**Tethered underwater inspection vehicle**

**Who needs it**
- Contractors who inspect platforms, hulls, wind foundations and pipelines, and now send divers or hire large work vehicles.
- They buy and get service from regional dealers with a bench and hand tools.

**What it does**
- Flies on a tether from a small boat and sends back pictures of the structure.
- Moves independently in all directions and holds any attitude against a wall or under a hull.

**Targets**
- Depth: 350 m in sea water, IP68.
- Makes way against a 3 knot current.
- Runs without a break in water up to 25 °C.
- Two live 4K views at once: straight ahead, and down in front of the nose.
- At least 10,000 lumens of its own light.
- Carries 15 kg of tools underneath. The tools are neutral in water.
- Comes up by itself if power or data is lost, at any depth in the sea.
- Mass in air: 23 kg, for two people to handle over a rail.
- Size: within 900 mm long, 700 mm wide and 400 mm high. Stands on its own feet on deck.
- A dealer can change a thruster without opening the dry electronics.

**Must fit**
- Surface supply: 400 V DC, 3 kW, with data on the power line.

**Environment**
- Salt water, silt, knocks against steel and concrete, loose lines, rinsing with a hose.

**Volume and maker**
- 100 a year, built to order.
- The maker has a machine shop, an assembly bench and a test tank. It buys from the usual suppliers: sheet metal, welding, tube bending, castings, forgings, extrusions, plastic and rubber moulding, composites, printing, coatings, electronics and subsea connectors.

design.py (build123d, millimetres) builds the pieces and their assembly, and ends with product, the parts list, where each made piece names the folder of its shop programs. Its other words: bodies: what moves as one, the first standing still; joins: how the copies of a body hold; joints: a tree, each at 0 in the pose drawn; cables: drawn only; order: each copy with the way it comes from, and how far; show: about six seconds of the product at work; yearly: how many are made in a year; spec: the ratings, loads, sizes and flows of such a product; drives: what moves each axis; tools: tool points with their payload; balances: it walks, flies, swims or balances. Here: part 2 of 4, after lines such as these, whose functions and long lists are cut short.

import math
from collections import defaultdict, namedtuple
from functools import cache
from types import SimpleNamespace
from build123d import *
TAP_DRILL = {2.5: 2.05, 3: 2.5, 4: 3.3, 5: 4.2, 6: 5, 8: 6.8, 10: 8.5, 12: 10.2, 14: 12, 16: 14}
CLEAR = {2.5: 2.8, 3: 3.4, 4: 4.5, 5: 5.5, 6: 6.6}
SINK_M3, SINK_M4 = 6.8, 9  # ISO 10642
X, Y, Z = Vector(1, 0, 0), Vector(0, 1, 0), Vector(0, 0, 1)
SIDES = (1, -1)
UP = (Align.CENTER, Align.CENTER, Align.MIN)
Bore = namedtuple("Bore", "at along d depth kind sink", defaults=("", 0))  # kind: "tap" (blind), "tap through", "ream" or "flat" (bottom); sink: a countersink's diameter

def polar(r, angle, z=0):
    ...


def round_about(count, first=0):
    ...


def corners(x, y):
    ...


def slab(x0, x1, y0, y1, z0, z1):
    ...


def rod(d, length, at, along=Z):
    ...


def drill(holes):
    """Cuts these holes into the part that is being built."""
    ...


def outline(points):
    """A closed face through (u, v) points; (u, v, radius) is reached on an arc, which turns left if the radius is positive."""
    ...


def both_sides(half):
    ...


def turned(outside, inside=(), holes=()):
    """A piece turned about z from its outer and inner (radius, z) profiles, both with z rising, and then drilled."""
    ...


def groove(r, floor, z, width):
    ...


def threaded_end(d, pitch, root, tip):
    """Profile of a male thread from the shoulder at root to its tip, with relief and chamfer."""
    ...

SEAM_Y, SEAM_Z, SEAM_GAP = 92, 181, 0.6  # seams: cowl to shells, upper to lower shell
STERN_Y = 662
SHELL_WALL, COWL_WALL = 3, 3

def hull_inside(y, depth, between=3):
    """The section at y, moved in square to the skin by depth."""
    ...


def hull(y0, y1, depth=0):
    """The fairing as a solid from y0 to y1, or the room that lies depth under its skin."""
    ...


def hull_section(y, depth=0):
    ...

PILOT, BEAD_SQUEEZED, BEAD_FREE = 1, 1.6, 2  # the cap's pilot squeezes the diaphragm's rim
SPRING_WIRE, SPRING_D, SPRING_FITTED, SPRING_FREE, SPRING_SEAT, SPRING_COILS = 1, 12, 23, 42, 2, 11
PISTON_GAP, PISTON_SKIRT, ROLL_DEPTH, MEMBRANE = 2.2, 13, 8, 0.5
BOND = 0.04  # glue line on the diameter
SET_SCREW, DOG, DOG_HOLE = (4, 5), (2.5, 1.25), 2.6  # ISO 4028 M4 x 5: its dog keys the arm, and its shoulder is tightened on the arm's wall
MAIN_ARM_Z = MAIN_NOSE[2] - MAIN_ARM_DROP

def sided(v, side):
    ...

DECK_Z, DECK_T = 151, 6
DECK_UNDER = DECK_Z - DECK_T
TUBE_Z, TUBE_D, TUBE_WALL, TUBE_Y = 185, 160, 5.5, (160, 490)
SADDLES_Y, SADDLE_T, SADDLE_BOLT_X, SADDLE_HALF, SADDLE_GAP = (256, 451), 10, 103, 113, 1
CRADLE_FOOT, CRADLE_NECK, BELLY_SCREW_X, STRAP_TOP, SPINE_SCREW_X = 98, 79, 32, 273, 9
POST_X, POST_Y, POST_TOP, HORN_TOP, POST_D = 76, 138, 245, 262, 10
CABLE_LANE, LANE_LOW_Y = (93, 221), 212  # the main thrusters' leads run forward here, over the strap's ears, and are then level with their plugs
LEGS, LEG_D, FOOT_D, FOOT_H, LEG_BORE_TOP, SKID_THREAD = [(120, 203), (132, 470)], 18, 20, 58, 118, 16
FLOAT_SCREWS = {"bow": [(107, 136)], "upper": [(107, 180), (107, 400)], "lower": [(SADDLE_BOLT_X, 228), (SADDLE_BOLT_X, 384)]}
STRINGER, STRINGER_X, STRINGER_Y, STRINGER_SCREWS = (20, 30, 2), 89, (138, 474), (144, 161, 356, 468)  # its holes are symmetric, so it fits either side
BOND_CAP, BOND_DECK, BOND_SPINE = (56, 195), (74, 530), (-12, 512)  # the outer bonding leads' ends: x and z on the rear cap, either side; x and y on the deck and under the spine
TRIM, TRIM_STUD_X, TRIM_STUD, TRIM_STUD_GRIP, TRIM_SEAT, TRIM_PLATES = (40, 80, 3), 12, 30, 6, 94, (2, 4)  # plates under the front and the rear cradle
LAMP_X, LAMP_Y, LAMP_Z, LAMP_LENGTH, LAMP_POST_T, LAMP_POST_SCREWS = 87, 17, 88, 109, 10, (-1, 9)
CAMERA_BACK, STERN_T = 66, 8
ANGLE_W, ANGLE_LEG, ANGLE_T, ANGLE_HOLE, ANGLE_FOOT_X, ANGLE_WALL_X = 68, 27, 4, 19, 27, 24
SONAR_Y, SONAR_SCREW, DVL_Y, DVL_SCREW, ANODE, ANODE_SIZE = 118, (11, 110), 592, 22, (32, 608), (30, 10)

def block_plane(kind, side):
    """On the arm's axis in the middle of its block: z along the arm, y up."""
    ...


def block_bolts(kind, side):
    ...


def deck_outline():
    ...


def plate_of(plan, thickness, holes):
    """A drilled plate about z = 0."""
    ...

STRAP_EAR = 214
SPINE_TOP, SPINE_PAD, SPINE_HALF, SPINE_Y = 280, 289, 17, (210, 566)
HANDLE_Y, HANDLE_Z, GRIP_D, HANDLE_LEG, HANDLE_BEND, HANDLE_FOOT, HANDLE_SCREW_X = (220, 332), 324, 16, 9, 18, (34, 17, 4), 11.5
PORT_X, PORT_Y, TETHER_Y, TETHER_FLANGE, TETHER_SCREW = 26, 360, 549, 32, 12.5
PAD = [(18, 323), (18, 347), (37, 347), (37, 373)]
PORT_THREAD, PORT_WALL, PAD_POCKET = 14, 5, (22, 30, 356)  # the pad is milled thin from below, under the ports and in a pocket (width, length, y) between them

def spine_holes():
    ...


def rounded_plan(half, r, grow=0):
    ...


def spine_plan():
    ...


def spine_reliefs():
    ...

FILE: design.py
def make_spine():
    with BuildPart() as spine:
        extrude(Pos(0, 0, STRAP_TOP) * spine_plan(), SPINE_PAD - STRAP_TOP, Z)
        add([slab(-50, 50, 0, PAD[0][1], SPINE_TOP, 300), slab(-50, 50, PAD[-1][1] + 5, 600, SPINE_TOP, 300)], mode=Mode.SUBTRACT)
        extrude(Pos(0, 0, STRAP_TOP) * spine_reliefs(), SPINE_PAD - PORT_WALL - STRAP_TOP, Z, mode=Mode.SUBTRACT)
        drill(spine_holes())
    return spine.part


def handle_holes():
    return [Bore((s * HANDLE_SCREW_X, y, z), Z, CLEAR[4], HANDLE_FOOT[2] + 0.5) for y, z in zip(HANDLE_Y, (SPINE_TOP, SPINE_PAD)) for s in SIDES]


def handle_casting():
    (y0, y1), (w, length, h) = HANDLE_Y, HANDLE_FOOT
    with BuildPart() as handle:
        with BuildLine() as path:
            FilletPolyline((0, y0, SPINE_TOP + 1), (0, y0, HANDLE_Z), (0, y1, HANDLE_Z), (0, y1, SPINE_PAD + 1), radius=HANDLE_BEND)
        with BuildSketch(Plane((0, y0, SPINE_TOP + 1))):
            Circle(GRIP_D / 2)
        sweep(path=path.wire())
        for s in SIDES:  # the legs are flattened to clear the screws
            with BuildSketch(Plane.XZ):
                add(outline([(s * HANDLE_LEG / 2, SPINE_TOP), (s * 12, SPINE_TOP), (s * 12, HANDLE_Z - 4), (s * HANDLE_LEG / 2, HANDLE_Z - 26, s * 40)]))
            extrude(amount=-400, mode=Mode.SUBTRACT)
        with Locations((0, y0, SPINE_TOP), (0, y1, SPINE_PAD)):
            Box(w, length, h, align=UP)
    return handle.part


def make_handle():
    with BuildPart() as handle:
        add(handle_casting())
        drill(handle_holes())
    return handle.part


# ---------------------------------------------------------------- shells, cowl, bezel and stern
BOSS_ROOM, DIMPLE_FLOOR = 12, SHELL_WALL + 0.05  # from the frame; the moulded wall runs a little full
DIMPLE_D, SHELL_SCREWS = 11, [(POST_Y, POST_TOP), *((y, HORN_TOP) for y in SADDLES_Y)]
MAIN_SLOT, REAR_SLOT = (63, (189, 280), (192, 293), 216), (50, (107, 572), (104, 579), 153)  # a T-slot cutter's diameter, its two ends, and z
LAMP_NOTCH, SHELL_PAST = (50, 142, 120), 18  # x, y, z; the moulding runs on past both ends
SONAR_D, DVL_D, BILGE_DRAIN = 36, 66, (353, 50)
FACE_Y, KNEE_Z, CHIN, BEZEL_T, FLANGE_BACK = 2, 160, 34, 9.5, 13
WINDOWS = [Plane((0, FACE_Y, KNEE_Z + 32), x_dir=X, z_dir=Y),
           Plane(Vector(0, FACE_Y, KNEE_Z) + Vector(0, math.sin(math.radians(CHIN)), -math.cos(math.radians(CHIN))) * 27, x_dir=X,
                 z_dir=(0, math.cos(math.radians(CHIN)), math.sin(math.radians(CHIN))))]  # z looks inward, y down
FACE_SCREWS = [(WINDOWS[0], -15), (WINDOWS[1], 0)]
FACE_SCREW_X, DRAIN, BEZEL_EDGE = 47, (51, 8, 9), 3
RECESS = [((-0.5, 82, 41), (3.5, 75, 35)), ((3, 69, 31), (BEZEL_T + 0.5, 65, 29))]  # two bevelled steps: depth, width, height
FRONT_SLOT, LIP = (76, 164, 34), 6  # y of its round end's centre, z, height


def dimples(upper, grow=0):
    """The moulded-in screw pockets, or (grown by the wall) the bosses that they make inside."""
    if upper:
        spots = [(Vector(s * POST_X, y, z + DIMPLE_FLOOR), Z) for y, z in SHELL_SCREWS for s in SIDES]
    else:
        spots = [(Vector(s * BELLY_SCREW_X, y, CRADLE_FOOT - DIMPLE_FLOOR), -Z) for y in SADDLES_Y for s in SIDES]
    r = DIMPLE_D / 2
    pocket = turned([(r, -grow), (r + grow, 0, grow), (r + grow, 40)]) if grow else rod(DIMPLE_D, 40, (0, 0, 0))
    return [(Plane(at, z_dir=way) * pocket, Bore(at, -way, CLEAR[4], SHELL_WALL + 0.5)) for at, way in spots]


@cache
def shell_skin(upper):
    return hull(SEAM_Y - SHELL_PAST - 3, STERN_Y + SHELL_PAST + 3).cut(*(pocket for pocket, _ in dimples(upper)))


def shell_openings(upper):
    if upper:
        w, length, _ = HANDLE_FOOT
        return [Pos(0, HANDLE_Y[0]) * rounded_plan([(w / 2 + 4, -length / 2 - 3), (w / 2 + 4, length / 2 + 3)], 4.5), rounded_plan([(20, 320), (20, 344), (40, 344), (40, 380)], 4.5),
                Pos(0, TETHER_Y) * rounded_plan([(20, -20), (20, 20)], 4.5)]
    rounds = [(0, SONAR_Y, SONAR_D + 3), (0, DVL_Y, DVL_D + 4), (0, *BILGE_DRAIN), *((s * x, y, FOOT_D + 3) for x, y in LEGS for s in SIDES)]
    hatches = [Pos(0, y) * rounded_plan([(TRIM[0] / 2 + 2, s * (TRIM[1] / 2 + 2)) for s in (-1, 1)], 4.5) for y in SADDLES_Y]  # for the trim plates
    return [*(Face(Wire.make_circle(d / 2, Plane((x, y, 0)))) for x, y, d in rounds), *hatches]


def lamp_notch(side):
    return Pos(side * (LAMP_NOTCH[0] + 45), LAMP_NOTCH[1]) * rounded_plan([(45, -70), (45, 0)], 6)


def make_shell(upper):
    z0, z1 = (SEAM_Z + SEAM_GAP / 2, 400) if upper else (0, SEAM_Z - SEAM_GAP / 2)
    room = hull(SEAM_Y - 16, STERN_Y + 16, SHELL_WALL).cut(*(boss for boss, _ in dimples(upper, SHELL_WALL)))
    room = fillet([edge for foot in room.faces().sort_by(SortBy.AREA)[-1].inner_wires() for edge in foot.edges()], 2)
    with BuildPart() as shell:
        add(shell_skin(upper) & slab(-300, 300, SEAM_Y, STERN_Y, z0, z1))
        add(room, mode=Mode.SUBTRACT)
        for opening in shell_openings(upper):
            extrude(Pos(0, 0, SEAM_Z) * opening, 150, Z if upper else -Z, mode=Mode.SUBTRACT)
        cutter, start, end, z = MAIN_SLOT if upper else REAR_SLOT
        for s in SIDES:
            with BuildSketch(Plane.XY.offset(z)):
                SlotCenterPoint((sided(start, s) + sided(end, s)) / 2, sided(end, s), cutter)
            extrude(amount=SEAM_Z - z, mode=Mode.SUBTRACT)
            if not upper:
                extrude(lamp_notch(s), LAMP_NOTCH[2], Z, mode=Mode.SUBTRACT)
        drill([hole for _, hole in dimples(upper)])
    return shell.part


def face_profile(depth):
    """(y, z) of the top, the knee and the foot of the bent face that lies depth behind the bezel's front."""
    a = math.radians(CHIN)
    y, z = FACE_Y + depth, KNEE_Z + depth * math.tan(a / 2)
    return [(y, 300), (y, z), (y + 140 * math.sin(a), z - 140 * math.cos(a))]


def behind(depth, knee=0):
    with BuildPart() as wedge:
        with BuildSketch(Plane.YZ) as side:
            add(outline([*face_profile(depth), (200, 20), (200, 300)]))
            if knee:
                fillet([v for v in side.vertices() if abs(v.Y - face_profile(depth)[1][1]) < 0.01], knee)
        extrude(amount=200, both=True)
    return wedge.part


def face_screw_holes(depth, d, length, kind=""):
    return [Bore(w.from_local_coords((s * FACE_SCREW_X, v, depth)), w.z_dir, d, length, kind) for w, v in FACE_SCREWS for s in SIDES]


def make_bezel():
    with BuildPart() as bezel:
        add(hull(-10, SEAM_Y + 10) & behind(0, 25))
        back = behind(BEZEL_T)
        add(back, mode=Mode.SUBTRACT)
        fillet([e for e in bezel.edges().filter_by(GeomType.BSPLINE) if min(back.distance_to(e @ k) for k in (0, 1)) > BEZEL_T / 2], BEZEL_EDGE)
        for window in WINDOWS:
            for step in RECESS:
                for depth, *size in step:
                    with BuildSketch(window.offset(depth)):
                        RectangleRounded(*size, 2)
                loft(mode=Mode.SUBTRACT)
        drill([*face_screw_holes(-1, 6.5, 6), *face_screw_holes(0, CLEAR[3], BEZEL_T + 1),
               *(Bore(WINDOWS[0].from_local_coords((s * DRAIN[0], DRAIN[1], -1)), Y, DRAIN[2], BEZEL_T + 2) for s in SIDES)])
    return bezel.part


def make_cowl():
    end = SEAM_Y - SEAM_GAP
    with BuildPart() as cowl:
        add(hull(-10, SEAM_Y + 10) & behind(BEZEL_T) & slab(-200, 200, 0, end, 0, 400))
        add(hull(-4, SEAM_Y + 6, COWL_WALL) & behind(FLANGE_BACK) & slab(-200, 200, 0, end - 3, 0, 400), mode=Mode.SUBTRACT)
        lip, throat = (Pos(0, -1, 0) * Face(hull_section(SEAM_Y, SHELL_WALL + d)) for d in (0.9, 3))  # the lip slips into both shells
        extrude(lip, LIP + 1, Y)
        extrude(Pos(0, -4, 0) * throat, LIP + 8, Y, mode=Mode.SUBTRACT)
        for window, room in zip(WINDOWS, (1, 6)):
            with BuildSketch(window.offset(BEZEL_T - 1)):
                RectangleRounded(FRAME[0] + 1, FRAME[1] + room, 3)
            extrude(amount=FLANGE_BACK - BEZEL_T + 2, mode=Mode.SUBTRACT)
        for s in SIDES:
            with BuildSketch(Plane.YZ.offset(s * 60)):
                with Locations((FRONT_SLOT[0] + 30, FRONT_SLOT[1])):
                    SlotCenterToCenter(60, FRONT_SLOT[2])
            extrude(amount=s * 90, mode=Mode.SUBTRACT)
            add(rod(LAMP_RING_D + 3, 130, (s * LAMP_X, 0, LAMP_Z), Y), mode=Mode.SUBTRACT)
        drill(face_screw_holes(BEZEL_T - 1, CLEAR[3], FLANGE_BACK - BEZEL_T + 2))
    return cowl.part


STERN_HALF, STERN_PLUGS = 64, [(0, 203), (48, 182), (-48, 182)]
STERN_DRAINS = [(138, 84), (226, 36)]  # slots that let the cooling water out: z, length


def stern_holes():
    return ([Bore((x, z, STERN_T), -Z, 12.5, STERN_T + 1) for x, z in STERN_PLUGS]
            + [Bore((s * ANGLE_WALL_X, DECK_Z + ANGLE_HOLE, STERN_T), -Z, 4, STERN_T + 1, "tap through") for s in SIDES])


def stern_plan():
    with BuildSketch() as plan:
        add(Face(Wire([Edge.make_spline([(p.real, p.imag) for p in hull_inside(STERN_Y - 2, SHELL_WALL + 1, 2)], periodic=True)])))
        Rectangle(2 * STERN_HALF, 900, mode=Mode.INTERSECT)  # both shells slip over its sides
        for z, length in STERN_DRAINS:
            with Locations((0, z)):
                SlotOverall(length, 10, mode=Mode.SUBTRACT)
    return plan.sketch


def make_stern_plate():
    with BuildPart() as plate:
        extrude(stern_plan(), STERN_T, Z)
        drill(stern_holes())
    return plate.part


# floats: they fill the fairing as far as the hull's rear cap, and leave a gap round the hull for the water that cools it
# They are rigid closed-cell polyurethane with a moulded skin, charged to FOAM_DENSITY. It crushes at 6.7 MPa, 1.9 times the 3.5 MPa at 350 m.
# With foam, oil, cables and six trim plates the vehicle weighs 26.35 kg and displaces 26.63 kg of sea water: 0.28 kg of reserve at the surface.
# At 350 m the foam has lost 0.14 to 0.25 kg of lift (bulk modulus 300 to 170 MPa) and the hull 0.02, and the denser water gives back 0.04.
# So 0.05 to 0.16 kg are left, and it rises from any depth if the power fails. Each vehicle is trimmed to 0.3 kg in the tank; a plate weighs 0.066 kg in water.
# In fresh water it only just floats without the plates, and takes its reserve from a 0.3 kg float on the tool skid. Tools bring their own floats, and are neutral in water.
# Its weight acts within 1 mm of its buoyancy lengthwise, and 4 mm under it, so that it holds any attitude. A plate moved to the other cradle shifts it by 0.5 mm.
FOAM_DENSITY = 300  # kg/m3
FLOAT_SEAT, FLOAT_PLAY = 20, 1.5
TUBE_ROOM, KEEL_CHANNEL = TUBE_D / 2 + 4, 25  # the sea comes in at the keel, rises round the tube and leaves at the ridge
FLOATS = {  # from y to y, inner face, z of the face on the deck's side, way from the deck
    "bow": ((18, 145), 0, DECK_Z, 1), "upper": ((146, 500), 0.5, DECK_Z, 1), "lower": ((36, 492), 2, DECK_Z - 0.5, -1)}


def float_rim(y):
    """The shells' waist must pass over the float."""
    side = hull_inside(y, SHELL_WALL + FLOAT_PLAY + 0.5, 4)[20:30]
    return min(p.real for p in side if abs(p.imag - SEAM_Z) < 30)


def float_envelope(kind, side):
    (y0, y1), x0, parting, way = FLOATS[kind]
    count = round((y1 - y0) / 20)
    rim = [Vector(side * float_rim(y), y) for y in (y0 + (y1 - y0) * k / count for k in range(count + 1))]
    with BuildPart() as envelope:
        with BuildSketch(Plane.XY.offset(parting)):
            with BuildLine():
                Spline(*rim)
                if x0:
                    Polyline(rim[-1], (side * x0, y1), (side * x0, y0), rim[0])
                else:
                    Spline(*(sided(p, -1) for p in rim))
                    add([Edge.make_line(p, sided(p, -1)) for p in (rim[0], rim[-1])])
            make_face()
        extrude(amount=160, dir=Z * way)
        add(hull(y0 - 8, y1 + 8, SHELL_WALL + FLOAT_PLAY), mode=Mode.INTERSECT)
        if y0 < SEAM_Y:  # the cowl's lip slides over it
            throat = Solid.extrude(Face(hull_section(SEAM_Y, SHELL_WALL + 4)).moved(Pos(0, 20, 0)), -Y * 120)
            add(slab(-200, 200, 0, SEAM_Y + LIP + 1, 0, 400) - throat, mode=Mode.SUBTRACT)
            add(behind(FLANGE_BACK + FLOAT_PLAY) + slab(-300, 300, 150, STERN_Y, 0, 300), mode=Mode.INTERSECT)  # it stays behind the cowl's bent flange
        if way < 0:
            r = LAMP_RING_D / 2 + 0.5  # the lamp comes in from below
            add([rod(2 * r, LAMP_NOTCH[1], (side * LAMP_X, 0, LAMP_Z), Y), slab(side * LAMP_X, side * 200, 0, LAMP_NOTCH[1], 0, LAMP_Z + r)], mode=Mode.SUBTRACT)
    return envelope.part


def float_rooms(kind, side):
    """What the mould keeps free on the deck's side of a float, or right through it. Boxes reach to (x, from y, to y, z), slots lie between two x, pockets stand at (x, y, half width)."""
    lane_x, lane_top, tube = (CABLE_LANE[0] - 5.5, CABLE_LANE[0] + 5.5), CABLE_LANE[1] + 6, rod(2 * TUBE_ROOM, TUBE_Y[1] + CAP_FLANGE - 138, (0, 140, TUBE_Z), Y)
    plugs, lane_low = TUBE_Y[0] - CAP_FLANGE, FRONT_PORTS["main"][1] + 6.5
    if kind == "bow":
        boxes = [(CAMERA_HALF + 2, 0, CAMERA_FLANK + 2, CAMERA_TOP + 2), (CAMERA_HALF + 2, 0, 58, 172), (ANGLE_W / 2 + 2, 0, 70, CAMERA_TOP + 2),  # camera housing
                 (ANGLE_W / 2 + 2, 0, 95, 181), (12, 0, plugs, 212), (68, 104, plugs, 177), (48, 131, plugs, 220)]  # its angle and its lead, the thrusters' plugs
        plug_top = FRONT_PORTS["main"][1] + CONNECTOR[14][2] / 2 + FLOAT_PLAY
        slots = [(s * 24, s * x, plugs - PLUG_H, plugs, z) for s in SIDES for x, z in ((lane_x[1], lane_low), (48, plug_top))]  # the main leads and their plugs
        pockets = [(s * POST_X, POST_Y, BOSS_ROOM) for s in SIDES]
        others = [*(rod(69, lane_low - DECK_UNDER, (s * 64.5, 125, DECK_UNDER)) for s in SIDES),  # the main leads' U-turns, the front arms and their blocks
                  *(block_plane("front", s) * room for s in SIDES for room in (slab(-23, 23, -20, 20.5, -14, 14), slab(-10.5, 10.5, -20, 10.5, -140, 20))),
                  *(rod(10, 7, (s * (LAMP_X + max(LAMP_POST_SCREWS)), LAMP_Y + LAMP_LENGTH + LAMP_POST_T / 2, DECK_Z - 1)) for s in SIDES)]  # heads of the lamp posts' outer screws
    elif kind == "upper":
        boxes = [(TUBE_ROOM, 140, 600, TUBE_Z), (3, 140, 400, 320), (SPINE_HALF + 3, SPINE_Y[0] - 3, 400, 320), (45, 343, 600, 320), (lane_x[1], 248, 300, lane_top),  # hull, ridge, spine, ports, main lead
                 (154, 260, 314, lane_top), (250, 266, 299, MAIN_ARM_Z + 12),  # main arm's block and arm
                 *((x, y - 8, y + 8, z) for y in SADDLES_Y for x, z in ((POST_X + BOSS_ROOM, 320), (SADDLE_HALF + 2, STRAP_EAR + 8)))]  # straps
        slots, pockets = [(*(side * x for x in lane_x), y, 250, z) for y, z in ((140, lane_low), (LANE_LOW_Y, lane_top))], [(side * POST_X, y, BOSS_ROOM) for y, _ in SHELL_SCREWS]
        others = [tube, *(rod(13, 8, (side * x, y, DECK_Z - 1)) for x, y in LEGS)]
    else:
        (w, h, t), (y0, y1) = STRINGER, STRINGER_Y
        boxes = [(CAMERA_HALF + 2, 0, 58, 124), (CAMERA_WAIST + 2, 0, CAMERA_BACK + 2, 124), (4, 82, SONAR_Y, 60), (44, 96, plugs, 131), (SONAR_D / 2 + 2, SONAR_Y, 142, 60),  # camera housing, leads, plugs
                 (KEEL_CHANNEL, 140, 600, 60), *((CRADLE_NECK + 3, y - 8, y + 8, 60) for y in SADDLES_Y)]  # channel, cradles
        slots = [(side * x0, side * x1, *rest) for x0, x1, *rest in ((STRINGER_X - 1, STRINGER_X + t + 1, y0 - 1, y1 + 1, DECK_UNDER - h - 1), (STRINGER_X, STRINGER_X + w + 1, y0 - 1, y1 + 1, DECK_UNDER - t),
                                                                     (30, 78, 88, 118, 60), (71, 103, 124, LAMP_NOTCH[1], 60))]  # stringer, lamp's penetrator and post
        heads = [*(Vector(side * SADDLE_BOLT_X, y) for y in (*SADDLES_Y, *STRINGER_SCREWS)), *block_bolts("main", side), *block_bolts("front", side)]
        pockets = [(0, SONAR_Y, SONAR_D / 2 + 2), *((side * BELLY_SCREW_X, y, BOSS_ROOM) for y in SADDLES_Y)]
        others = [tube, Solid.extrude(Pos(0, 0, DECK_UNDER) * Face(deck_outline().outer_wire().offset_2d(1)), Z * 10),
                  *(rod(12, 13, (p.X, p.Y, DECK_UNDER + 1), -Z) for p in heads), *(rod(FOOT_D + 2, 90, (side * x, y, DECK_UNDER + 1), -Z) for x, y in LEGS)]
    _, _, parting, way = FLOATS[kind]
    return [*others, *(slab(x - r, x + r, y - r, y + r, 60, 320) for x, y, r in pockets),
            *(slab(x0, x1, y0, y1, *sorted((z, parting - 5 * way))) for x0, x1, y0, y1, z in (*slots, *((-x, x, *rest) for x, *rest in boxes)))]


def float_screws(kind, side):
    """On the deck's face."""
    return [Vector(s * x, y, DECK_UNDER if kind == "lower" else DECK_Z) for x, y in FLOAT_SCREWS[kind] for s in (SIDES if kind == "bow" else (side,))]


def float_screw_holes(kind, side):
    way = Z * FLOATS[kind][3]
    return [(rod(5, FLOAT_SEAT + 2, at - way, way), rod(10, 140, at + way * FLOAT_SEAT, way)) for at in float_screws(kind, side)]


def make_float(kind, side=1):
    with BuildPart() as block:
        add(float_envelope(kind, side))
        for tool in (*float_rooms(kind, side), *(t for pair in float_screw_holes(kind, side) for t in pair)):
            add(tool, mode=Mode.SUBTRACT)
    return block.part


# ---------------------------------------------------------------- pressure hull
CAP_FLANGE, CAP_SPIGOT, CAP_PLATE, CAP_POCKET, CAP_SCREW_R, CAP_FACE, CAP_RIM = 10, 18, 12, 138, 77.2, 141, 4
TUBE_BORE, BAY_WALL, BAY_RAMP = TUBE_D - 2 * TUBE_WALL, 2.5, 3  # at 350 m the bays bear 113 MPa, under half their yield, and the tube a third of its buckling pressure
HULL_CORD, HULL_GROOVES, HULL_GROOVE_W, HULL_GROOVE_D = 3, (3, 10), 4, 144
FRONT_PORTS = {"front": (58, 167, 10), "main": (36, 208, 14), "lamp": (34, 141, 10), "camera": (0, 202, 10), "sonar": (0, 130, 10)}  # x, z, thread
REAR_PORTS = {"rear": (25, 167, 10), "dvl": (0, 130, 10), "tether": (0, 228, 14), "top": (30, 225, 10), "stern": (34, 203, 10), "stern middle": (0, 203, 10), "service": (32, 140, 10)}
CAP_STUDS = {True: (30, 236), False: (-54, 172)}  # x and z of the earth stud inside the front and the rear cap
TRAY_Z, TRAY_T, TRAY_HALF, TRAY_Y = 188, 4, 52, (192, 464)
TRAY_UNDER = TRAY_Z - TRAY_T
TRAY_STUDS = {"tether": (47, 458, 0), "front": (47, 212, 0), "rear": (-47, 444, 180)}  # earth studs: x, y, and the terminal's turn
SLED_LIFT = 2  # the chassis is carried into the open tube this far above its place, and is then set down


def tube_outside():
    r, h = TUBE_D / 2, TUBE_Y[1] - TUBE_Y[0]
    return [(r, 0), (r, h)]


def tube_inside():
    s, h = TUBE_BORE / 2, TUBE_Y[1] - TUBE_Y[0]
    return [(s + 0.5, 0), (s, 1.5), *(p for bay in tube_bays() for p in bay), (s, h - 1.5), (s + 0.5, h)]


def tube_bays():
    """The wall is bored thin in bays. It stays full under the caps' seals, where the straps clamp it and where the shoes lie."""
    ribs = sorted([(TUBE_Y[0], CAP_SPIGOT + 1), (TUBE_Y[1], CAP_SPIGOT + 1), *((y, SADDLE_T / 2) for y in SADDLES_Y), *((y, SHOE_T / 2) for y in DRAWN_Y)])
    gaps = [(a + half_a - TUBE_Y[0], b - half_b - TUBE_Y[0]) for (a, half_a), (b, half_b) in zip(ribs, ribs[1:])]
    rib, thin = TUBE_BORE / 2, TUBE_D / 2 - BAY_WALL
    return [[(rib, a), (thin, a + BAY_RAMP), (thin, b - BAY_RAMP), (rib, b)] for a, b in gaps if b - a > 4 * BAY_RAMP]


def tube_holes():
    return [Bore(polar(CAP_SCREW_R, a, z), way, 3, 7, "tap") for z, way in ((0, Z), (TUBE_Y[1] - TUBE_Y[0], -Z)) for a in round_about(4, 45)]


def shoe_ports():
    """Spot face and hole, underneath, for the screw that draws each shoe against the wall."""
    return [Bore((0, TUBE_D / 2, y - TUBE_Y[0]), -Y, *size) for y in DRAWN_Y for size in ((SHOE_SEAL[1] + 2, SHOE_SPOT, "flat"), (CLEAR[6], TUBE_WALL + 1))]


def make_tube():
    return turned(tube_outside(), tube_inside(), [*tube_holes(), *shoe_ports()])


def cap_outside():
    r, s = TUBE_D / 2, (TUBE_BORE - 0.08) / 2
    return [(CAP_FACE / 2, -CAP_FLANGE), (CAP_FACE / 2 + 3, -CAP_RIM), (r - 0.5, -CAP_RIM), (r, -CAP_RIM + 0.5), (r, 0), (s, 0), *(p for z in HULL_GROOVES for p in groove(s, HULL_GROOVE_D / 2, z, HULL_GROOVE_W)),
            (s, CAP_SPIGOT - 1), (s - 0.5, CAP_SPIGOT)]


def cap_inside():
    return [(CAP_POCKET / 2, CAP_PLATE - CAP_FLANGE), (CAP_POCKET / 2, CAP_SPIGOT)]


def cap_holes(front):
    """Drawn with z into the tube; y is down on the front cap and up on the rear one."""
    up = -1 if front else 1
    holes = [Bore(polar(CAP_SCREW_R, a, -CAP_RIM), Z, CLEAR[3], CAP_RIM + 0.3) for a in round_about(4, 45)]
    holes += [Bore((s * x, up * (z - TUBE_Z), -CAP_FLANGE), Z, d, CAP_PLATE + 1, "tap through") for x, z, d in (FRONT_PORTS if front else REAR_PORTS).values() for s in (SIDES if x else (1,))]
    x, z = CAP_STUDS[front]
    holes.append(Bore((x, up * (z - TUBE_Z), CAP_PLATE - CAP_FLANGE), -Z, 4, 6, "tap"))
    return holes if front else holes + [Bore((s * BOND_CAP[0], BOND_CAP[1] - TUBE_Z, -CAP_FLANGE), Z, 4, 6, "tap") for s in SIDES]


def make_end_cap(front):
    return turned(cap_outside(), cap_inside(), cap_holes(front))


# The chassis is a sled: a tray on four shoes, and fixed to neither cap. Two shoes lie under the converter, and two carry the drives.
# units: width, length, height, and their screws (x, y)
DRIVE, REGULATOR, LAMP_DRIVER, CONVERTER = (36, 56, 22), (36, 40, 22), (44, 34, 22), (100, 120, 45)
COMPUTER, SWITCH, INTERFACE, PATCH, PROBE = (70, 70, 27), (80, 36, 28), (80, 36, 24), (34, 16, 13), (8, 10, 4)
DRIVE_SCREW, REGULATOR_SCREW, HEAD_SUNK = (5, 23), (5, 15), 3
CONVERTER_SCREW, COMPUTER_SCREW, SWITCH_SCREW, LAMP_DRIVER_SCREW, PATCH_SCREW = (42, 50), (29, 29), (34, 0), (17, 11), (13, 0)
LAMP_DRIVER_AT, PATCH_AT = (-20, 211), (23, 204)  # lamps, camera and sonar are plugged in here, within reach of the tube's mouth
CONVERTER_Y, COMPUTER_Y, BOARDS_Y, SWITCH_Y = 330, 267, 360, 434
BOARD, BOARD_T, BOARD_SCREW, STANDOFFS = (96, 100), 1.6, (43, 45), (6, 25)
BOARD_TOP = TRAY_Z + STANDOFFS[0] + BOARD_T
SIDE_PLUGS = {"front": (326, 2), "main": (343, 3), "small": (360, 2), "rear": (376, 2), "regulator": (394, 2)}  # at the distribution board's edges: y, and contacts in each of two rows
MEGA_FIT = SimpleNamespace(pitch=5.7, header=(14.8, 6.35, 12.8), peg=8.6, pins=(15.9, 21.4), hole=1.8, rows=(3.7, 9.3), plug=10)  # Molex 76825: depth, width beyond the contacts, height
MICRO_FIT = SimpleNamespace(pitch=3, header=(9.9, 7.15, 7.4), peg=4.6, pins=(8.9, 11.9), hole=1, rows=(2.2, 5.2), plug=8)  # Molex 43045
HEADER_MOUTH = BOARD[0] / 2 - 0.1
SENSOR_PORT_X, SENSOR_PORTS_Y = 40, (340, 385)  # the mouths of the controller's side sockets
FEED, FEED_D, LINK_Y = (7, 378), 8, 404  # the converter's output posts; the link between the boards
SHOE_T, SHOE_HALF, SHOE_SOLE, SHOE_SCREW_X, SHOES_Y, DRIVE_SHOES_Y = 22, 48, 35, 43, (290, 370), (222, 436)
DRAWN_Y = sorted((*SHOES_Y, *DRIVE_SHOES_Y))
SHOE_SEAL, SHOE_SPOT, FOIL_T = (6.7, 11, 1), 0.5, 0.2
DRIVE_SHOE_L, WEB_T, SOLE_TOP, WEB_SCREW = 54, 7, 123, 18

TRAY_WINDOWS = [(0, BOARDS_Y - 2, 66, 100), (0, 283, 44, 38), *((s * 18, SWITCH_Y + 2, 20, 40) for s in SIDES), (24, 223, 30, 14)]  # x, y, width, length


def plug_sides(kind):
    return (1,) if kind == "regulator" else SIDES


def shoe_plane(y):
    return Plane((0, y, TUBE_Z), x_dir=X, z_dir=-Y)


def on_sole(side):
    """Where a drive stands on its shoe, which is drawn about the tube's axis with y up."""
    return Plane((side * (WEB_T + 1 + DRIVE[0]) / 2, SOLE_TOP - TUBE_Z, 0), x_dir=X, z_dir=Y)


def on_web(side, aft=0):
    return Plane((side * WEB_T / 2, TRAY_UNDER - 1 - DRIVE[0] / 2 - TUBE_Z, -aft), x_dir=-side * Y, z_dir=side * X)


REGULATOR_SEAT = on_web(1, DRIVE_SCREW[1] - REGULATOR_SCREW[1])
DRIVE_SEATS = {"main": (DRIVE_SHOES_Y[0], on_sole), "front": (DRIVE_SHOES_Y[0], on_web), "rear": (DRIVE_SHOES_Y[1], on_sole)}


def unit_seat(kind, side):
    y, seat = (DRIVE_SHOES_Y[1], REGULATOR_SEAT) if kind == "regulator" else (DRIVE_SEATS[kind][0], DRIVE_SEATS[kind][1](side))
    return Plane(shoe_plane(y).location * seat.location)


def screw_spots(seat, screw, height=0):
    return [seat.from_local_coords((k * screw[0], k * screw[1], height)) for k in SIDES]


TRAY_UNITS = {  # middle, screws, height under their heads, and their length
    "Lamp driver": (LAMP_DRIVER_AT, LAMP_DRIVER_SCREW, LAMP_DRIVER[2], 25), "Patch block": (PATCH_AT, PATCH_SCREW, PATCH[2], 16),
    "Vision computer": ((0, COMPUTER_Y), COMPUTER_SCREW, COMPUTER[2], 30), "Ethernet switch": ((0, SWITCH_Y), SWITCH_SCREW, SWITCH[2] + INTERFACE[2], 55)}


def sunk_screws():
    """Through the tray, into the converter and into the drive shoes' webs."""
    return [(x, CONVERTER_Y + y, TRAY_Z) for x, y in corners(*CONVERTER_SCREW)], [(0, y + k * WEB_SCREW, TRAY_Z) for y in DRIVE_SHOES_Y for k in SIDES]


def tray_holes():
    tapped = [p for at, screw, *_ in TRAY_UNITS.values() for p in screw_spots(Plane((*at, TRAY_Z)), screw)] + [(x, BOARDS_Y + y, TRAY_Z) for x, y in corners(*BOARD_SCREW)]
    return ([Bore(p, -Z, 3, TRAY_T + 1, "tap through") for p in tapped] + [Bore(p, -Z, CLEAR[3], TRAY_T + 1, sink=SINK_M3) for spots in sunk_screws() for p in spots]
            + [Bore((x, y, TRAY_Z), -Z, 4, TRAY_T + 1, "tap through") for x, y, _ in TRAY_STUDS.values()])


def tray_plan():
    with BuildSketch() as plan:
        add(rounded_plan([(TRAY_HALF, y) for y in TRAY_Y], 3))
        for x, y, *size in TRAY_WINDOWS:
            with Locations((x, y)):
                RectangleRounded(*size, 4, mode=Mode.SUBTRACT)
    return plan.sketch


def make_tray():
    """It gives the few tenths by which the shoes' heights differ."""
    with BuildPart() as tray:
        extrude(Pos(0, 0, TRAY_UNDER) * tray_plan(), TRAY_T, Z)
        drill(tray_holes())
    return tray.part


SHOE_TOP, SHOE_SEAT, SHOE_R, SHOE_WINDOW = TRAY_UNDER - CONVERTER[2] - TUBE_Z, 5, TUBE_BORE / 2 - FOIL_T, (18, 15)  # window: x, diameter
DRAW_HOLE = Bore((0, -SHOE_R, 0), Y, 6, 12, "tap")


def shoe_holes():
    return [*(Bore((s * SHOE_SCREW_X, SHOE_TOP, 0), -Y, CLEAR[4], SHOE_SEAT + 1) for s in SIDES), DRAW_HOLE,
            *(Bore((s * SHOE_WINDOW[0], SHOE_TOP - 12, SHOE_T / 2), -Z, SHOE_WINDOW[1], SHOE_T + 0.5) for s in SIDES)]


def shoe_plan():
    with BuildSketch() as plan:
        add(outline(both_sides([(SHOE_HALF, SHOE_TOP), (SHOE_HALF, SHOE_TOP - SHOE_SEAT), (SHOE_SOLE, SHOE_TOP - SHOE_SEAT), (SHOE_SOLE, -TUBE_D)])))
        fillet([v for v in plan.vertices() if abs(v.X) == SHOE_SOLE and v.Y > -TUBE_D], 4.2)
        Circle(SHOE_R, mode=Mode.INTERSECT)
    return plan.sketch


def make_heat_shoe():
    """A sealed screw draws it against the tube's wall, over dry graphite foil (2.5 MPa, 4 K for the converter's 150 W)."""
    return plate_of(shoe_plan(), SHOE_T, shoe_holes())


def drive_shoe_holes():
    web = [*((p, on_web(s)) for s in SIDES for p in screw_spots(on_web(s), DRIVE_SCREW)), (screw_spots(REGULATOR_SEAT, REGULATOR_SCREW)[1], REGULATOR_SEAT)]
    return [DRAW_HOLE, *(Bore((0, TRAY_UNDER - TUBE_Z, k * WEB_SCREW), -Y, 3, 7, "tap") for k in SIDES),
            *(Bore(p, -Y, 3, 12, "tap through") for s in SIDES for p in screw_spots(on_sole(s), DRIVE_SCREW)),
            *(Bore(p, -seat.z_dir, 3, WEB_T + 1, "tap through") for p, seat in web)]


def drive_shoe_plan():
    with BuildSketch() as plan:
        add(outline(both_sides([(WEB_T / 2, TRAY_UNDER - TUBE_Z), (WEB_T / 2, SOLE_TOP - TUBE_Z), (SHOE_SOLE, SOLE_TOP - TUBE_Z), (SHOE_SOLE, -TUBE_D)])))
        Circle(SHOE_R, mode=Mode.INTERSECT)
    return plan.sketch


def make_drive_shoe():
    """Two drives lie on its sole and one or two units on its web, all on thermal paste; the web also takes the heat of what stands on the tray. It is drawn on a foil like
    the heat shoes. At rated thrust in water of 25 C the main drives' bases reach about 47 C, the corner drives' 68 C, the computer's 70 C and the converter's 55 C."""
    return plate_of(drive_shoe_plan(), DRIVE_SHOE_L, drive_shoe_holes())


def make_foil():
    with BuildSketch() as plan:
        Circle(SHOE_R + FOIL_T)
        Circle(SHOE_R, mode=Mode.SUBTRACT)
        Rectangle(2 * SHOE_SOLE - 1, TUBE_D, align=(Align.CENTER, Align.MAX), mode=Mode.INTERSECT)
    return plate_of(plan.sketch, SHOE_T - 1, [Bore((0, 1 - SHOE_R, 0), -Y, 8, 2)])


def plug_family(kind):
    return MICRO_FIT if kind == "small" else MEGA_FIT


def contact_columns(kind):
    count = SIDE_PLUGS[kind][1]
    return [(k - (count - 1) / 2) * plug_family(kind).pitch for k in range(count)]


def header_holes(kind):
    """For its pegs and pins: x and y from the middle of the header's mouth, and the diameter."""
    family, columns = plug_family(kind), contact_columns(kind)
    return [(-family.peg, y, 3) for y in (columns[::2] if kind == "main" else [0])] + [(-x, y, family.hole) for x in family.pins for y in columns]


def make_board(power=False):
    with BuildPart() as board:
        with BuildSketch():
            Rectangle(*BOARD)
            with Locations(*corners(*BOARD_SCREW)):
                Circle(1.6, mode=Mode.SUBTRACT)
            if power:  # the converter's posts, and the headers
                with Locations(*((s * FEED[0], FEED[1] - BOARDS_Y) for s in SIDES)):
                    Circle(2.15, mode=Mode.SUBTRACT)
                for kind, (y, _) in SIDE_PLUGS.items():
                    for x, dy, d in header_holes(kind):
                        with Locations(*((s * (HEADER_MOUTH + x), y - BOARDS_Y + dy) for s in plug_sides(kind))):
                            Circle(d / 2, mode=Mode.SUBTRACT)
        extrude(amount=BOARD_T)
    return board.part


# ---------------------------------------------------------------- cameras
CAMERA_HALF, CAMERA_TOP, CAMERA_CHIN, CAMERA_PORT_Z, CAMERA_PORT = 52, 214, 45, 179, 14
CAMERA_WAIST, CAMERA_FLANK = 31, 25  # behind its flange the housing is only as wide as the wells need
FRAME, FRAME_OPENING, FRAME_SCREW = (84, 40, 3), (54, 25), (37.5, 12)
GLASS, WELL, WELL_FLOOR, MODULE_SCREW = (64, 32, 6), (52, 24), 43, 19
GLASS_SEAT = FLANGE_BACK + GLASS[2] + 0.1  # the sea presses the glass onto this land
WINDOW_CORD, WINDOW_GROOVE, WINDOW_PATH = 1.5, (2, 1.1), (57.5, 28.4, 6.5)  # O-ring; width and depth, and middle line of its groove
# A pocket behind each camera holds its plug and the slack of its lead, and the port's bore opens into both: width, height, middle, depth
CAMERA_POCKETS, CAMERA_PLUG = [(30, 22, 1, 11), (30, 12, -6, 11)], (4, 3, 9, -4)  # plug: diameter, height, x, y


def camera_profile():
    (y, _), knee, _ = face_profile(FLANGE_BACK)
    foot = (knee[0] + CAMERA_CHIN * math.sin(math.radians(CHIN)), knee[1] - CAMERA_CHIN * math.cos(math.radians(CHIN)))
    return [(y, CAMERA_TOP), knee, foot, (CAMERA_BACK, foot[1]), (CAMERA_BACK, CAMERA_TOP)]


def camera_flank():
    with BuildSketch() as flank:
        add(outline([*face_profile(CAMERA_FLANK - FACE_Y), (200, 20), (200, 300)]))
        fillet(flank.vertices(), 12)
    return flank.sketch


def camera_reliefs():
    """Behind its flange the housing follows the wells, with walls of 5."""
    with BuildSketch() as reliefs:
        add(outline([(CAMERA_FLANK, 240), (CAMERA_FLANK, CAMERA_TOP), (38, 209), (55, 209), (CAMERA_BACK, 198), (90, 198), (90, 240)]))
        add(outline([(46, 100), (90, 100), (90, DECK_Z - 1), (CAMERA_BACK, DECK_Z - 1), (46, 136)]))
        fillet([v for v in reliefs.vertices() if (v.X, v.Y) in ((38, 209), (46, 136))], 9)
    return reliefs.sketch


def window_holes(window):
    return ([Bore(window.from_local_coords((x, y, FLANGE_BACK)), window.z_dir, 3, 6, "tap") for x, y in corners(*FRAME_SCREW)]
            + [Bore(window.from_local_coords((s * MODULE_SCREW, 0, WELL_FLOOR)), window.z_dir, 3, 5, "tap") for s in SIDES]
            + [h for h in face_screw_holes(FLANGE_BACK, 3, CAMERA_FLANK - FACE_Y - FLANGE_BACK + 1, "tap through") if h.along == window.z_dir])


def camera_pocket(window):
    """Its outline on the well's floor, and its depth."""
    width, height, middle, depth = CAMERA_POCKETS[WINDOWS.index(window)]
    with BuildSketch(window.offset(WELL_FLOOR)) as pocket:
        with Locations((0, middle)):
            RectangleRounded(width, height, 5.5)
    return pocket.sketch, depth


def camera_back_holes():
    return [Bore((0, CAMERA_BACK, CAMERA_PORT_Z), -Y, CAMERA_PORT, 13, "tap"), Bore((0, CAMERA_BACK, CAMERA_PORT_Z), -Y, TAP_DRILL[CAMERA_PORT], 24, "flat"),
            *(Bore((s * ANGLE_WALL_X, CAMERA_BACK, DECK_Z + ANGLE_HOLE), -Y, 4, 10, "tap") for s in SIDES)]


def make_camera_housing():
    with BuildPart() as housing:
        with BuildSketch(Plane.YZ):
            add(outline(camera_profile()))
        extrude(amount=CAMERA_HALF, both=True)
        for s in SIDES:
            extrude(Plane.YZ.offset(s * CAMERA_WAIST) * camera_flank(), CAMERA_HALF, X * s, mode=Mode.SUBTRACT)
        extrude(Plane.YZ * camera_reliefs(), CAMERA_HALF, X, both=True, mode=Mode.SUBTRACT)
        for window in WINDOWS:
            with BuildSketch(window.offset(FLANGE_BACK)):
                RectangleRounded(GLASS[0] + 0.4, GLASS[1] + 0.4, 4.5)
            extrude(amount=GLASS_SEAT - FLANGE_BACK, mode=Mode.SUBTRACT)
            with BuildSketch(window.offset(FLANGE_BACK)):
                RectangleRounded(*WELL, 4.5)
            extrude(amount=WELL_FLOOR - FLANGE_BACK, mode=Mode.SUBTRACT)
            with BuildSketch(window.offset(GLASS_SEAT)):
                (w, h, r), width = WINDOW_PATH, WINDOW_GROOVE[0]
                RectangleRounded(w + width, h + width, r + width / 2)
                RectangleRounded(w - width, h - width, r - width / 2, mode=Mode.SUBTRACT)
            extrude(amount=WINDOW_GROOVE[1], mode=Mode.SUBTRACT)
            extrude(*camera_pocket(window), window.z_dir, mode=Mode.SUBTRACT)
            drill(window_holes(window))
        drill(camera_back_holes())
    return housing.part


def frame_holes():
    return [Bore((x, y, 0), Z, CLEAR[3], FRAME[2] + 1, sink=SINK_M3) for x, y in corners(*FRAME_SCREW)]


def make_window_frame():
    with BuildPart() as frame:
        with BuildSketch():
            RectangleRounded(*FRAME[:2], 3)
            RectangleRounded(*FRAME_OPENING, 2, mode=Mode.SUBTRACT)
        extrude(amount=FRAME[2])
        drill(frame_holes())
    return frame.part


# ---------------------------------------------------------------- lamps, drawn along z from the front face
LAMP_RING_D, LAMP_D, LAMP_THREAD, LAMP_GLASS, LAMP_GLASS_Z, LAMP_RING_END = 57, 54, 52, (47, 6), 7, 24
LAMP_FACE, LAMP_BORE, LAMP_ROOM, LAMP_FLOOR, LED_Z, LED_T, PLUG_END = LAMP_GLASS_Z + LAMP_GLASS[1], 39, 34, 96, 23, 1.5, 33
LAMP_OPENING, CUSHION_T, CUSHION_SQUEEZED = 42, 1, 0.8  # the ring is screwed up until it squeezes a rubber cushion on the glass
LAMP_PORT_Z, LAMP_PORT_SEAT, LAMP_PORT_TURN, LAMP_SPOT, LAMP_SCREW = 90, 25, 45, 18, 9
# A solderless holder of insulating plastic screws the LED to the heat plug and covers its pads; the cores are poked into it from behind. Their keyed socket is on the plug's back
LED_SIZE, LED_HOLDER, LED_HOLDER_SCREW, LED_LEAD_X, LAMP_SOCKET = 20, (36, 3.5), 14, 13, (10, 6, 14)


def lamp_outside():
    r = LAMP_D / 2
    return [*threaded_end(LAMP_THREAD, 1, LAMP_RING_END + 0.5, LAMP_FACE + 2), (r, LAMP_RING_END + 0.5), (r, LAMP_LENGTH - 1.5), (r - 1.5, LAMP_LENGTH)]


def lamp_nose():
    return [(LAMP_GLASS[0] / 2 + 1, LAMP_FACE), (LAMP_GLASS[0] / 2 + 1, LAMP_FACE + 2)]


def lamp_inside():
    return [(22.1, LAMP_FACE), (22.1, LAMP_FACE + 1.5), (LAMP_BORE / 2, LAMP_FACE + 1.5), (LAMP_BORE / 2, PLUG_END), (LAMP_BORE / 2 - 1, PLUG_END), *lamp_bay(), (LAMP_ROOM / 2, LAMP_FLOOR)]


def lamp_bay():
    """The wall is bored thin between the heat plug's shoulder and the cable port."""
    thin, end = LAMP_D / 2 - BAY_WALL, LAMP_PORT_Z - 11
    return [(LAMP_BORE / 2 - 1, PLUG_END + 2), (thin, PLUG_END + 8), (thin, end), (LAMP_ROOM / 2, end)]


def lamp_holes():
    """The port leans inboard; the lamp is turned a quarter for the other side, so there are two pairs of screw holes."""
    return [Bore(polar(LAMP_SCREW, a, LAMP_LENGTH), -Z, 4, 8, "tap") for a in round_about(4, LAMP_PORT_TURN)]


def lamp_port():
    return Bore((LAMP_PORT_SEAT, 0, LAMP_PORT_Z), -X, 10, LAMP_PORT_SEAT - LAMP_ROOM / 2 + 2, "tap through")


def make_lamp_body():
    with BuildPart() as lamp:
        add(turned([*lamp_nose(), *lamp_outside()], lamp_inside()))
        add(rod(LAMP_SPOT, 5, lamp_port().at, X), mode=Mode.SUBTRACT)
        drill([*lamp_holes(), lamp_port()])
    return lamp.part


def ring_outside():
    r = LAMP_RING_D / 2
    return [(r - 0.5, 0), (r, 0.5), (r, LAMP_RING_END - 0.5), (r - 0.5, LAMP_RING_END)]


def ring_inside():
    g, r, lip, step = LAMP_GLASS[0] / 2 + 0.2, LAMP_THREAD / 2, LAMP_OPENING / 2, LAMP_GLASS_Z - CUSHION_SQUEEZED
    return [(26.5, 0), (lip, LAMP_GLASS_Z - 2), (lip, step), (g, step), (g, LAMP_FACE - 1), (r + 0.2, LAMP_FACE - 1), (r + 0.2, LAMP_FACE + 2), (r, LAMP_FACE + 2), (r, LAMP_RING_END)]


def make_lamp_ring():
    return turned(ring_outside(), ring_inside())


def make_cushion():
    with BuildPart() as cushion:
        with BuildSketch():
            Circle(LAMP_GLASS[0] / 2)
            Circle(LAMP_OPENING / 2, mode=Mode.SUBTRACT)
        extrude(amount=CUSHION_T)
    return cushion.part


def reflector_outside():
    """It stands on the heat plug, clear of the LED's holder and the glass, and backs the O-ring."""
    return [(LAMP_BORE / 2 - 0.05, LAMP_FACE + 0.1), (LAMP_BORE / 2 - 0.05, LED_Z + LED_T)]


def reflector_inside():
    r, roof = LED_HOLDER[0] / 2 + 0.3, LED_Z + LED_T - LED_HOLDER[1] - 0.5
    return [(LAMP_BORE / 2 - 0.8, LAMP_FACE + 0.1), (8.5, roof - 0.5), (8.5, roof), (r, roof), (r, LED_Z + LED_T)]


def make_reflector():
    return turned(reflector_outside(), reflector_inside())


def plug_outside():
    r = (LAMP_BORE - BOND) / 2
    return [(r, LED_Z + LED_T), (r, PLUG_END - 0.5), (r - 0.5, PLUG_END)]


def plug_holes():
    """For the LED's leads, and for its holder's screws."""
    face, depth = LED_Z + LED_T, PLUG_END - LED_Z
    return [*(Bore((s * LED_LEAD_X, 0, face), Z, 3, depth) for s in SIDES), *(Bore((0, s * LED_HOLDER_SCREW, face), Z, 3, depth, "tap through") for s in SIDES)]


def make_heat_plug():
    return turned(plug_outside(), holes=plug_holes())


LAMP_POST_W = 28


def lamp_post_holes():
    """Drawn flat about the lamp's axis, with x outboard."""
    return ([Bore((0, s * LAMP_SCREW, LAMP_POST_T / 2), -Z, CLEAR[4], LAMP_POST_T + 1) for s in SIDES]
            + [Bore((x, DECK_UNDER - LAMP_Z, 0), -Y, 4, 11, "tap") for x in LAMP_POST_SCREWS])


def lamp_post_plan():
    with BuildSketch() as plan:
        with Locations((0, DECK_UNDER - LAMP_Z)):
            Rectangle(LAMP_POST_W, DECK_UNDER - LAMP_Z + 4, align=(Align.CENTER, Align.MAX))
        with Locations((0, -4)):
            Circle(LAMP_POST_W / 2)
        with Locations((0, 28)):
            SlotOverall(24, 16, rotation=90, mode=Mode.SUBTRACT)
    return plan.sketch


def make_lamp_post():
    return plate_of(lamp_post_plan(), LAMP_POST_T, lamp_post_holes())


# ---------------------------------------------------------------- bought parts, modelled to their outside sizes
CAP_HEAD = {2.5: (4.5, 2), 3: (5.5, 2.5), 4: (7, 3), 5: (8.5, 4), 6: (10, 5)}  # ISO 4762: head, key
LOCK_NUT = {3: (5.5, 2.4, 4), 4: (7, 3.2, 5), 5: (8, 4.7, 6.2), 6: (10, 5.2, 7), 8: (13, 6.8, 9.2)}  # ISO 10511: flats, hexagon, height
CONNECTOR = {10: (15, 12, 10), 14: (19, 16, 14)}  # thread: flats, thread of the nose, body of the plug
PENETRATOR_H, PENETRATOR_GRIP, PENETRATOR_LEAD, SOCKET_NOSE, PLUG_H = 18, 10, 5, (5, 13), 25


def hexagon(flats, z0, z1, mode=Mode.ADD):
    extrude(Pos(0, 0, z0) * Face(Wire.make_polygon([polar(flats / math.sqrt(3), a) for a in round_about(6)])), z1 - z0, Z, mode=mode)


def make_screw(standard, d, length):
    r, tip = d / 2, [(0.38 * d, -length), (d / 2, 0.12 * d - length)]
    head, key = CAP_HEAD[d]
    shape, top, key = {"ISO4762": ([(r, 0), (head / 2, 0), (head / 2, 0.9 * d), (0.45 * head, d)], d, key),
                       "ISO7380": ([(r, 0), (0.95 * d, 0), (0.95 * d, 0.08 * d), (0.42 * d, 0.55 * d, d)], 0.55 * d, 0.64 * d),
                       "ISO10642": ([(r, -0.62 * d), (1.12 * d, 0)], 0, 0.64 * d),
                       "ISO4026": ([(r, 0)], 0, r)}[standard]
    with BuildPart() as screw:
        add(turned([*tip, *shape]))
        hexagon(key, top - 0.4 * d, top, Mode.SUBTRACT)
    return screw.part


def make_dog_screw():
    (d, length), (dog, nose) = SET_SCREW, DOG
    with BuildPart() as screw:
        add(turned([(dog / 2, -length), (dog / 2, nose - length), (d / 2 - 0.4, nose - length), (d / 2, nose + 0.4 - length), (d / 2, 0)]))
        hexagon(d / 2, -0.4 * d, 0, Mode.SUBTRACT)
    return screw.part


def make_lock_nut(d):
    flats, body, height = LOCK_NUT[d]
    with BuildPart() as nut:
        hexagon(flats, 0, body)
        add(turned([(0.47 * flats, body), (0.4 * flats, height)]))
        Cylinder(d / 2, height, align=UP, mode=Mode.SUBTRACT)
    return nut.part


def make_ring(bore, outside, z0, z1):
    return turned([(outside / 2, z0), (outside / 2, z1)], [(bore / 2, z0), (bore / 2, z1)])


def make_dowel(d, length):
    return turned([(0.4 * d, 0), (d / 2, 0.1 * d), (d / 2, length - 0.1 * d), (0.4 * d, length)])


def make_o_ring(bore, cord):
    with BuildPart() as ring:
        Torus((bore + cord) / 2, cord / 2)
    return ring.part


def make_window_o_ring():
    path = RectangleRounded(*WINDOW_PATH).wire()
    with BuildPart() as ring:
        with BuildSketch(Plane(path @ 0, z_dir=path % 0)):
            Circle(WINDOW_CORD / 2)
        sweep(path=path)
    return ring.part


def make_thin_nut():
    """ISO 4035 M12"""
    with BuildPart() as nut:
        hexagon(18, 0, 6)
        Cylinder(6, 6, align=UP, mode=Mode.SUBTRACT)
    return nut.part


TERMINAL_T, TERMINAL_END, TERMINAL_WIRE, TOOTHED_T = 0.8, 13, 1.8, 0.5
TOOTHED = {3: (3.2, 6), 4: (4.3, 8), 5: (5.3, 10)}  # DIN 6798 A


def make_terminal():
    """The crimp barrel points to -y."""
    with BuildPart() as terminal:
        add([rod(8, TERMINAL_T, (0, 0, 0)), slab(-1.5, 1.5, -8, 0, 0, TERMINAL_T), rod(2 * TERMINAL_WIRE - 0.2, 7, (0, -TERMINAL_END, TERMINAL_WIRE), Y)])
        Cylinder(2.15, 3, mode=Mode.SUBTRACT)
    return terminal.part


def make_stator(t):
    (z0, z1), r, b, e = t.stack, t.stator / 2, t.rotor / 2 + 0.5, t.end_turns
    w = t.chamber / 2 - 1
    return turned([(w - 1, z0 - e), (w, z0 - e + 1), (w, z0), (r, z0), (r, z1), (w, z1), (w, z1 + e - 1), (w - 1, z1 + e)],
                  [(b + 1, z0 - e), (b + 1, z0), (b, z0), (b, z1), (b + 1, z1), (b + 1, z1 + e)])


def make_snap_ring(t):
    with BuildPart() as ring:
        add(make_ring(t.bearing - 2.6, t.clip_d, 0, 1))
        add(slab(0, t.bearing, -2, 2, 0, 1), mode=Mode.SUBTRACT)
    return ring.part


def make_lip_seal(t):
    """The open side faces the oil at z = 0."""
    r, o, w = t.shaft / 2, t.bearing / 2, t.seal_w
    with BuildPart() as seal:
        with BuildSketch(Plane.XZ):
            add(outline([(o - 1.2, 0), (o - 0.3, 0), (o, 0.6), (o, w), (r + 1.2, w), (r, 0.3 * w), (r + 0.8, 0.1 * w), (r + 1.9, 0.1 * w), (r + 1.9, 0.7 * w), (o - 1.2, 0.7 * w)]))
        revolve(axis=Axis.Z)
    return seal.part


def make_diaphragm(t):
    """Rolling diaphragm with its piston moulded in; the fold rolls between the piston's skirt and the well."""
    rim, plate, b = t.cap_end + PILOT + BEAD_SQUEEZED, t.well_floor - SPRING_SEAT + SPRING_FITTED, t.bead / 2
    wall, piston, pip, crown = t.well / 2 - 0.05, t.well / 2 - PISTON_GAP, SPRING_D / 2 - SPRING_WIRE - 0.2, plate + 2
    fold = (wall - piston + MEMBRANE) / 2
    roll, skirt = crown - ROLL_DEPTH + fold, piston - MEMBRANE - 0.2
    with BuildPart() as diaphragm:
        with BuildSketch(Plane.XZ):
            add(outline([(0, plate - 2), (pip - 0.5, plate - 2), (pip, plate), (skirt - 1, plate), (skirt - 1, crown - PISTON_SKIRT), (skirt, crown - PISTON_SKIRT), (skirt, roll),
                         (piston - MEMBRANE, roll), (wall, roll, fold), (wall, rim - BEAD_FREE), (b, rim - BEAD_FREE), (b, rim), (wall - MEMBRANE, rim), (wall - MEMBRANE, roll),
                         (piston, roll, MEMBRANE - fold), (piston, crown), (0, crown)]))
        revolve(axis=Axis.Z)
    return diaphragm.part


def bush_ends(t):
    return (t.stator + BOND) / 2 + 0.1, t.pod / 2 - 0.6


def make_bush(t):
    """Solid pins in epoxy, so that no oil gets into the lead, which is moulded on outside."""
    return turned([((t.bush - BOND) / 2, z) for z in bush_ends(t)])


def make_penetrator(thread=10, blank=False):
    """It has a face seal, and is moulded on its lead, whose cores are blocked; a blank one is a vent plug or the depth gauge."""
    flats = CONNECTOR[thread][0]
    with BuildPart() as gland:
        add(turned([(thread / 2, -PENETRATOR_GRIP), (thread / 2, 0), (flats / 2 - 0.5, 0), (flats / 2 - 0.5, PENETRATOR_H - 3), (5, PENETRATOR_H)]))
        hexagon(flats, 0, 7)
        if not blank:
            Cylinder(PENETRATOR_LEAD / 2, 60, mode=Mode.SUBTRACT)
    return gland.part


def make_hull_socket(thread):
    """A bulkhead connector with a face seal and solid pins: it holds the sea back with or without its plug."""
    (flats, nose, _), (hub, tip) = CONNECTOR[thread], SOCKET_NOSE
    with BuildPart() as socket:
        add(turned([(thread / 2, -PENETRATOR_GRIP), (thread / 2, 0), (nose / 2, 0), (nose / 2, tip)]))
        hexagon(flats, 0, hub)
    return socket.part


def make_lead_plug(thread):
    """Keyed, and moulded on its lead. Its body passes through an arm or a connector's hole, and the locking sleeve is clipped on afterwards."""
    (sleeve, nose, body), (hub, tip) = CONNECTOR[thread], SOCKET_NOSE
    return turned([(sleeve / 2, hub + 1), (sleeve / 2, tip + 4), (body / 2, tip + 4), (body / 2 - 1, PLUG_H)], [(nose / 2, hub + 1), (nose / 2, tip)])


def make_pane(size, r):
    with BuildPart() as pane:
        with BuildSketch():
            RectangleRounded(*size[:2], r)
        extrude(amount=size[2])
    return pane.part


def make_camera():
    """Its board lies on z = 0, with its lead's plug behind it, and the lens points to -z."""
    with BuildPart() as camera:
        add(Pos(0, 0, -2) * make_pane((48, 18, 2), 3))
        add(turned([(10, -21.5), (11, -20.5), (11, -9), (9, -9), (9, -2)], [(8.5, -21.5), (5.5, -19), (0, -20.5, -11)]))
        add(rod(*CAMERA_PLUG[:2], (*CAMERA_PLUG[2:], 0)))
        drill([Bore((s * MODULE_SCREW, 0, 0), -Z, CLEAR[3], 3) for s in SIDES])
    return camera.part


def make_led():
    with BuildPart() as led:
        Box(LED_SIZE, LED_SIZE, LED_T, align=UP)
        add(rod(15, 0.6, (0, 0, 0), -Z))
    return led.part


def make_led_holder():
    """It lies on the heat plug at z = 0."""
    d, height = LED_HOLDER
    with BuildPart() as holder:
        add(turned([(d / 2, -height), (d / 2, 0)], [(8.5, -height), (7.7, -LED_T), (7.7, 0)]))
        with Locations((0, 0, -LED_T)):
            Box(LED_SIZE + 0.2, LED_SIZE + 0.2, LED_T, align=UP, mode=Mode.SUBTRACT)
        drill([Bore((0, s * LED_HOLDER_SCREW, -height), Z, CLEAR[3], height, sink=SINK_M3) for s in SIDES])
    return holder.part


def make_header(kind):
    """A right-angle header on z = 0 with its plug latched in it; the mouth is at x = 0."""
    family = plug_family(kind)
    (depth, beyond, height), half = family.header, contact_columns(kind)[-1]
    with BuildPart() as pair:
        add(slab(-depth, 0, -half - beyond / 2, half + beyond / 2, 0, height))
        add(slab(0, family.plug, -half - family.pitch / 2, half + family.pitch / 2, 0.7, height - 0.5))
        add([slab(-4, family.plug - 2, -2, 2, height + 1.2, height + 3), slab(-4, -2.5, -2, 2, height, height + 1.2), slab(1, 3, -2, 2, height - 0.5, height + 1.2)])  # the latch
        add([rod(d - 0.1, BOARD_T + 1, (x, y, 0), -Z) for x, y, d in header_holes(kind)])
        w = family.hole / 2
        for x, z in zip(family.pins, family.rows):  # the pins leave its back and bend down
            add([leg for y in contact_columns(kind) for leg in (slab(-x - w, w - x, y - w, y + w, 0, z + w), slab(-x, -depth / 2, y - w, y + w, z - w, z + w))])
    return pair.part


def make_unit(size, screw, sides=False, sunk=0):
    """A cased electronic unit that stands on z = 0, with two screws through it and keyed sockets at each end, or all round."""
    with BuildPart() as unit:
        add(make_pane(size, 2))
        with Locations(*((0, s * size[1] / 2, size[2] / 2) for s in SIDES)):
            Box(size[0] - 8, 2, size[2] - 6, mode=Mode.SUBTRACT)
        if sides:
            with Locations(*((s * size[0] / 2, 0, size[2] / 2) for s in SIDES)):
                Box(2, size[1] - 8, size[2] - 6, mode=Mode.SUBTRACT)
        drill([Bore((k * screw[0], k * screw[1], 0), Z, CLEAR[3], size[2]) for k in SIDES])
        if sunk:
            drill([Bore((k * screw[0], k * screw[1], size[2]), -Z, 6, sunk) for k in SIDES])
    return unit.part


def converter_holes():
    return ([Bore((x, y, 0), -Z, 3, 8) for x, y in corners(*CONVERTER_SCREW)]
            + [Bore((s * SHOE_SCREW_X, y - CONVERTER_Y, -CONVERTER[2]), Z, 4, 9) for y in SHOES_Y for s in SIDES]
            + [Bore((s * FEED[0], FEED[1] - CONVERTER_Y, TRAY_T + STANDOFFS[0]), -Z, 4, 8) for s in SIDES])


def make_converter():
    with BuildPart() as converter:
        add(Pos(0, 0, -CONVERTER[2]) * make_pane(CONVERTER, 3))
        add([rod(FEED_D, TRAY_T + STANDOFFS[0], (s * FEED[0], FEED[1] - CONVERTER_Y, 0)) for s in SIDES])  # the insulated 48 V posts
        drill(converter_holes())
    return converter.part


STUD, STANDOFF_THREAD = dict(zip(STANDOFFS, (3, 6))), 5.5


def make_standoff(height):
    with BuildPart() as standoff:
        hexagon(5.5, 0, height)
        add(rod(3, STUD[height], (0, 0, 0), -Z))
        drill([Bore((0, 0, height), -Z, 3, STANDOFF_THREAD)])
    return standoff.part


# The connectors on spine and stern stand in the water, so each is bought as a cordset: its terminations lie in a polyurethane boot, which is moulded
# on its back and on a water-blocked lead, and the lead ends in a moulded plug at the rear cap
TETHER_FLANGE_T, TETHER_TAIL, STERN_PLUG_TAIL = 6, 9, 16
TETHER_BOOT, STERN_BOOT = 20, 16
PORT_BOOT, PORT_ELBOW, PORT_NOSE = (18, 14), (9, 22, 276), 5  # diameter and height; diameter, reach and z of the outlet


def boot(d, tail, length, tip):
    return [(tip / 2, -tail - length), (d / 2, -tail - 0.6 * length), (d / 2, -tail)]


def make_tether_socket():
    with BuildPart() as socket:
        add(make_pane((TETHER_FLANGE, TETHER_FLANGE, TETHER_FLANGE_T), 3))
        add(turned([*boot(17, TETHER_TAIL, TETHER_BOOT, 10), (9, -TETHER_TAIL), (9, TETHER_FLANGE_T), (13.5, TETHER_FLANGE_T), (13.5, 17), (12, 17), (12, 29)]))
        drill([Bore((x, y, 0), Z, CLEAR[3], TETHER_FLANGE_T) for x, y in corners(TETHER_SCREW, TETHER_SCREW)])
    return socket.part
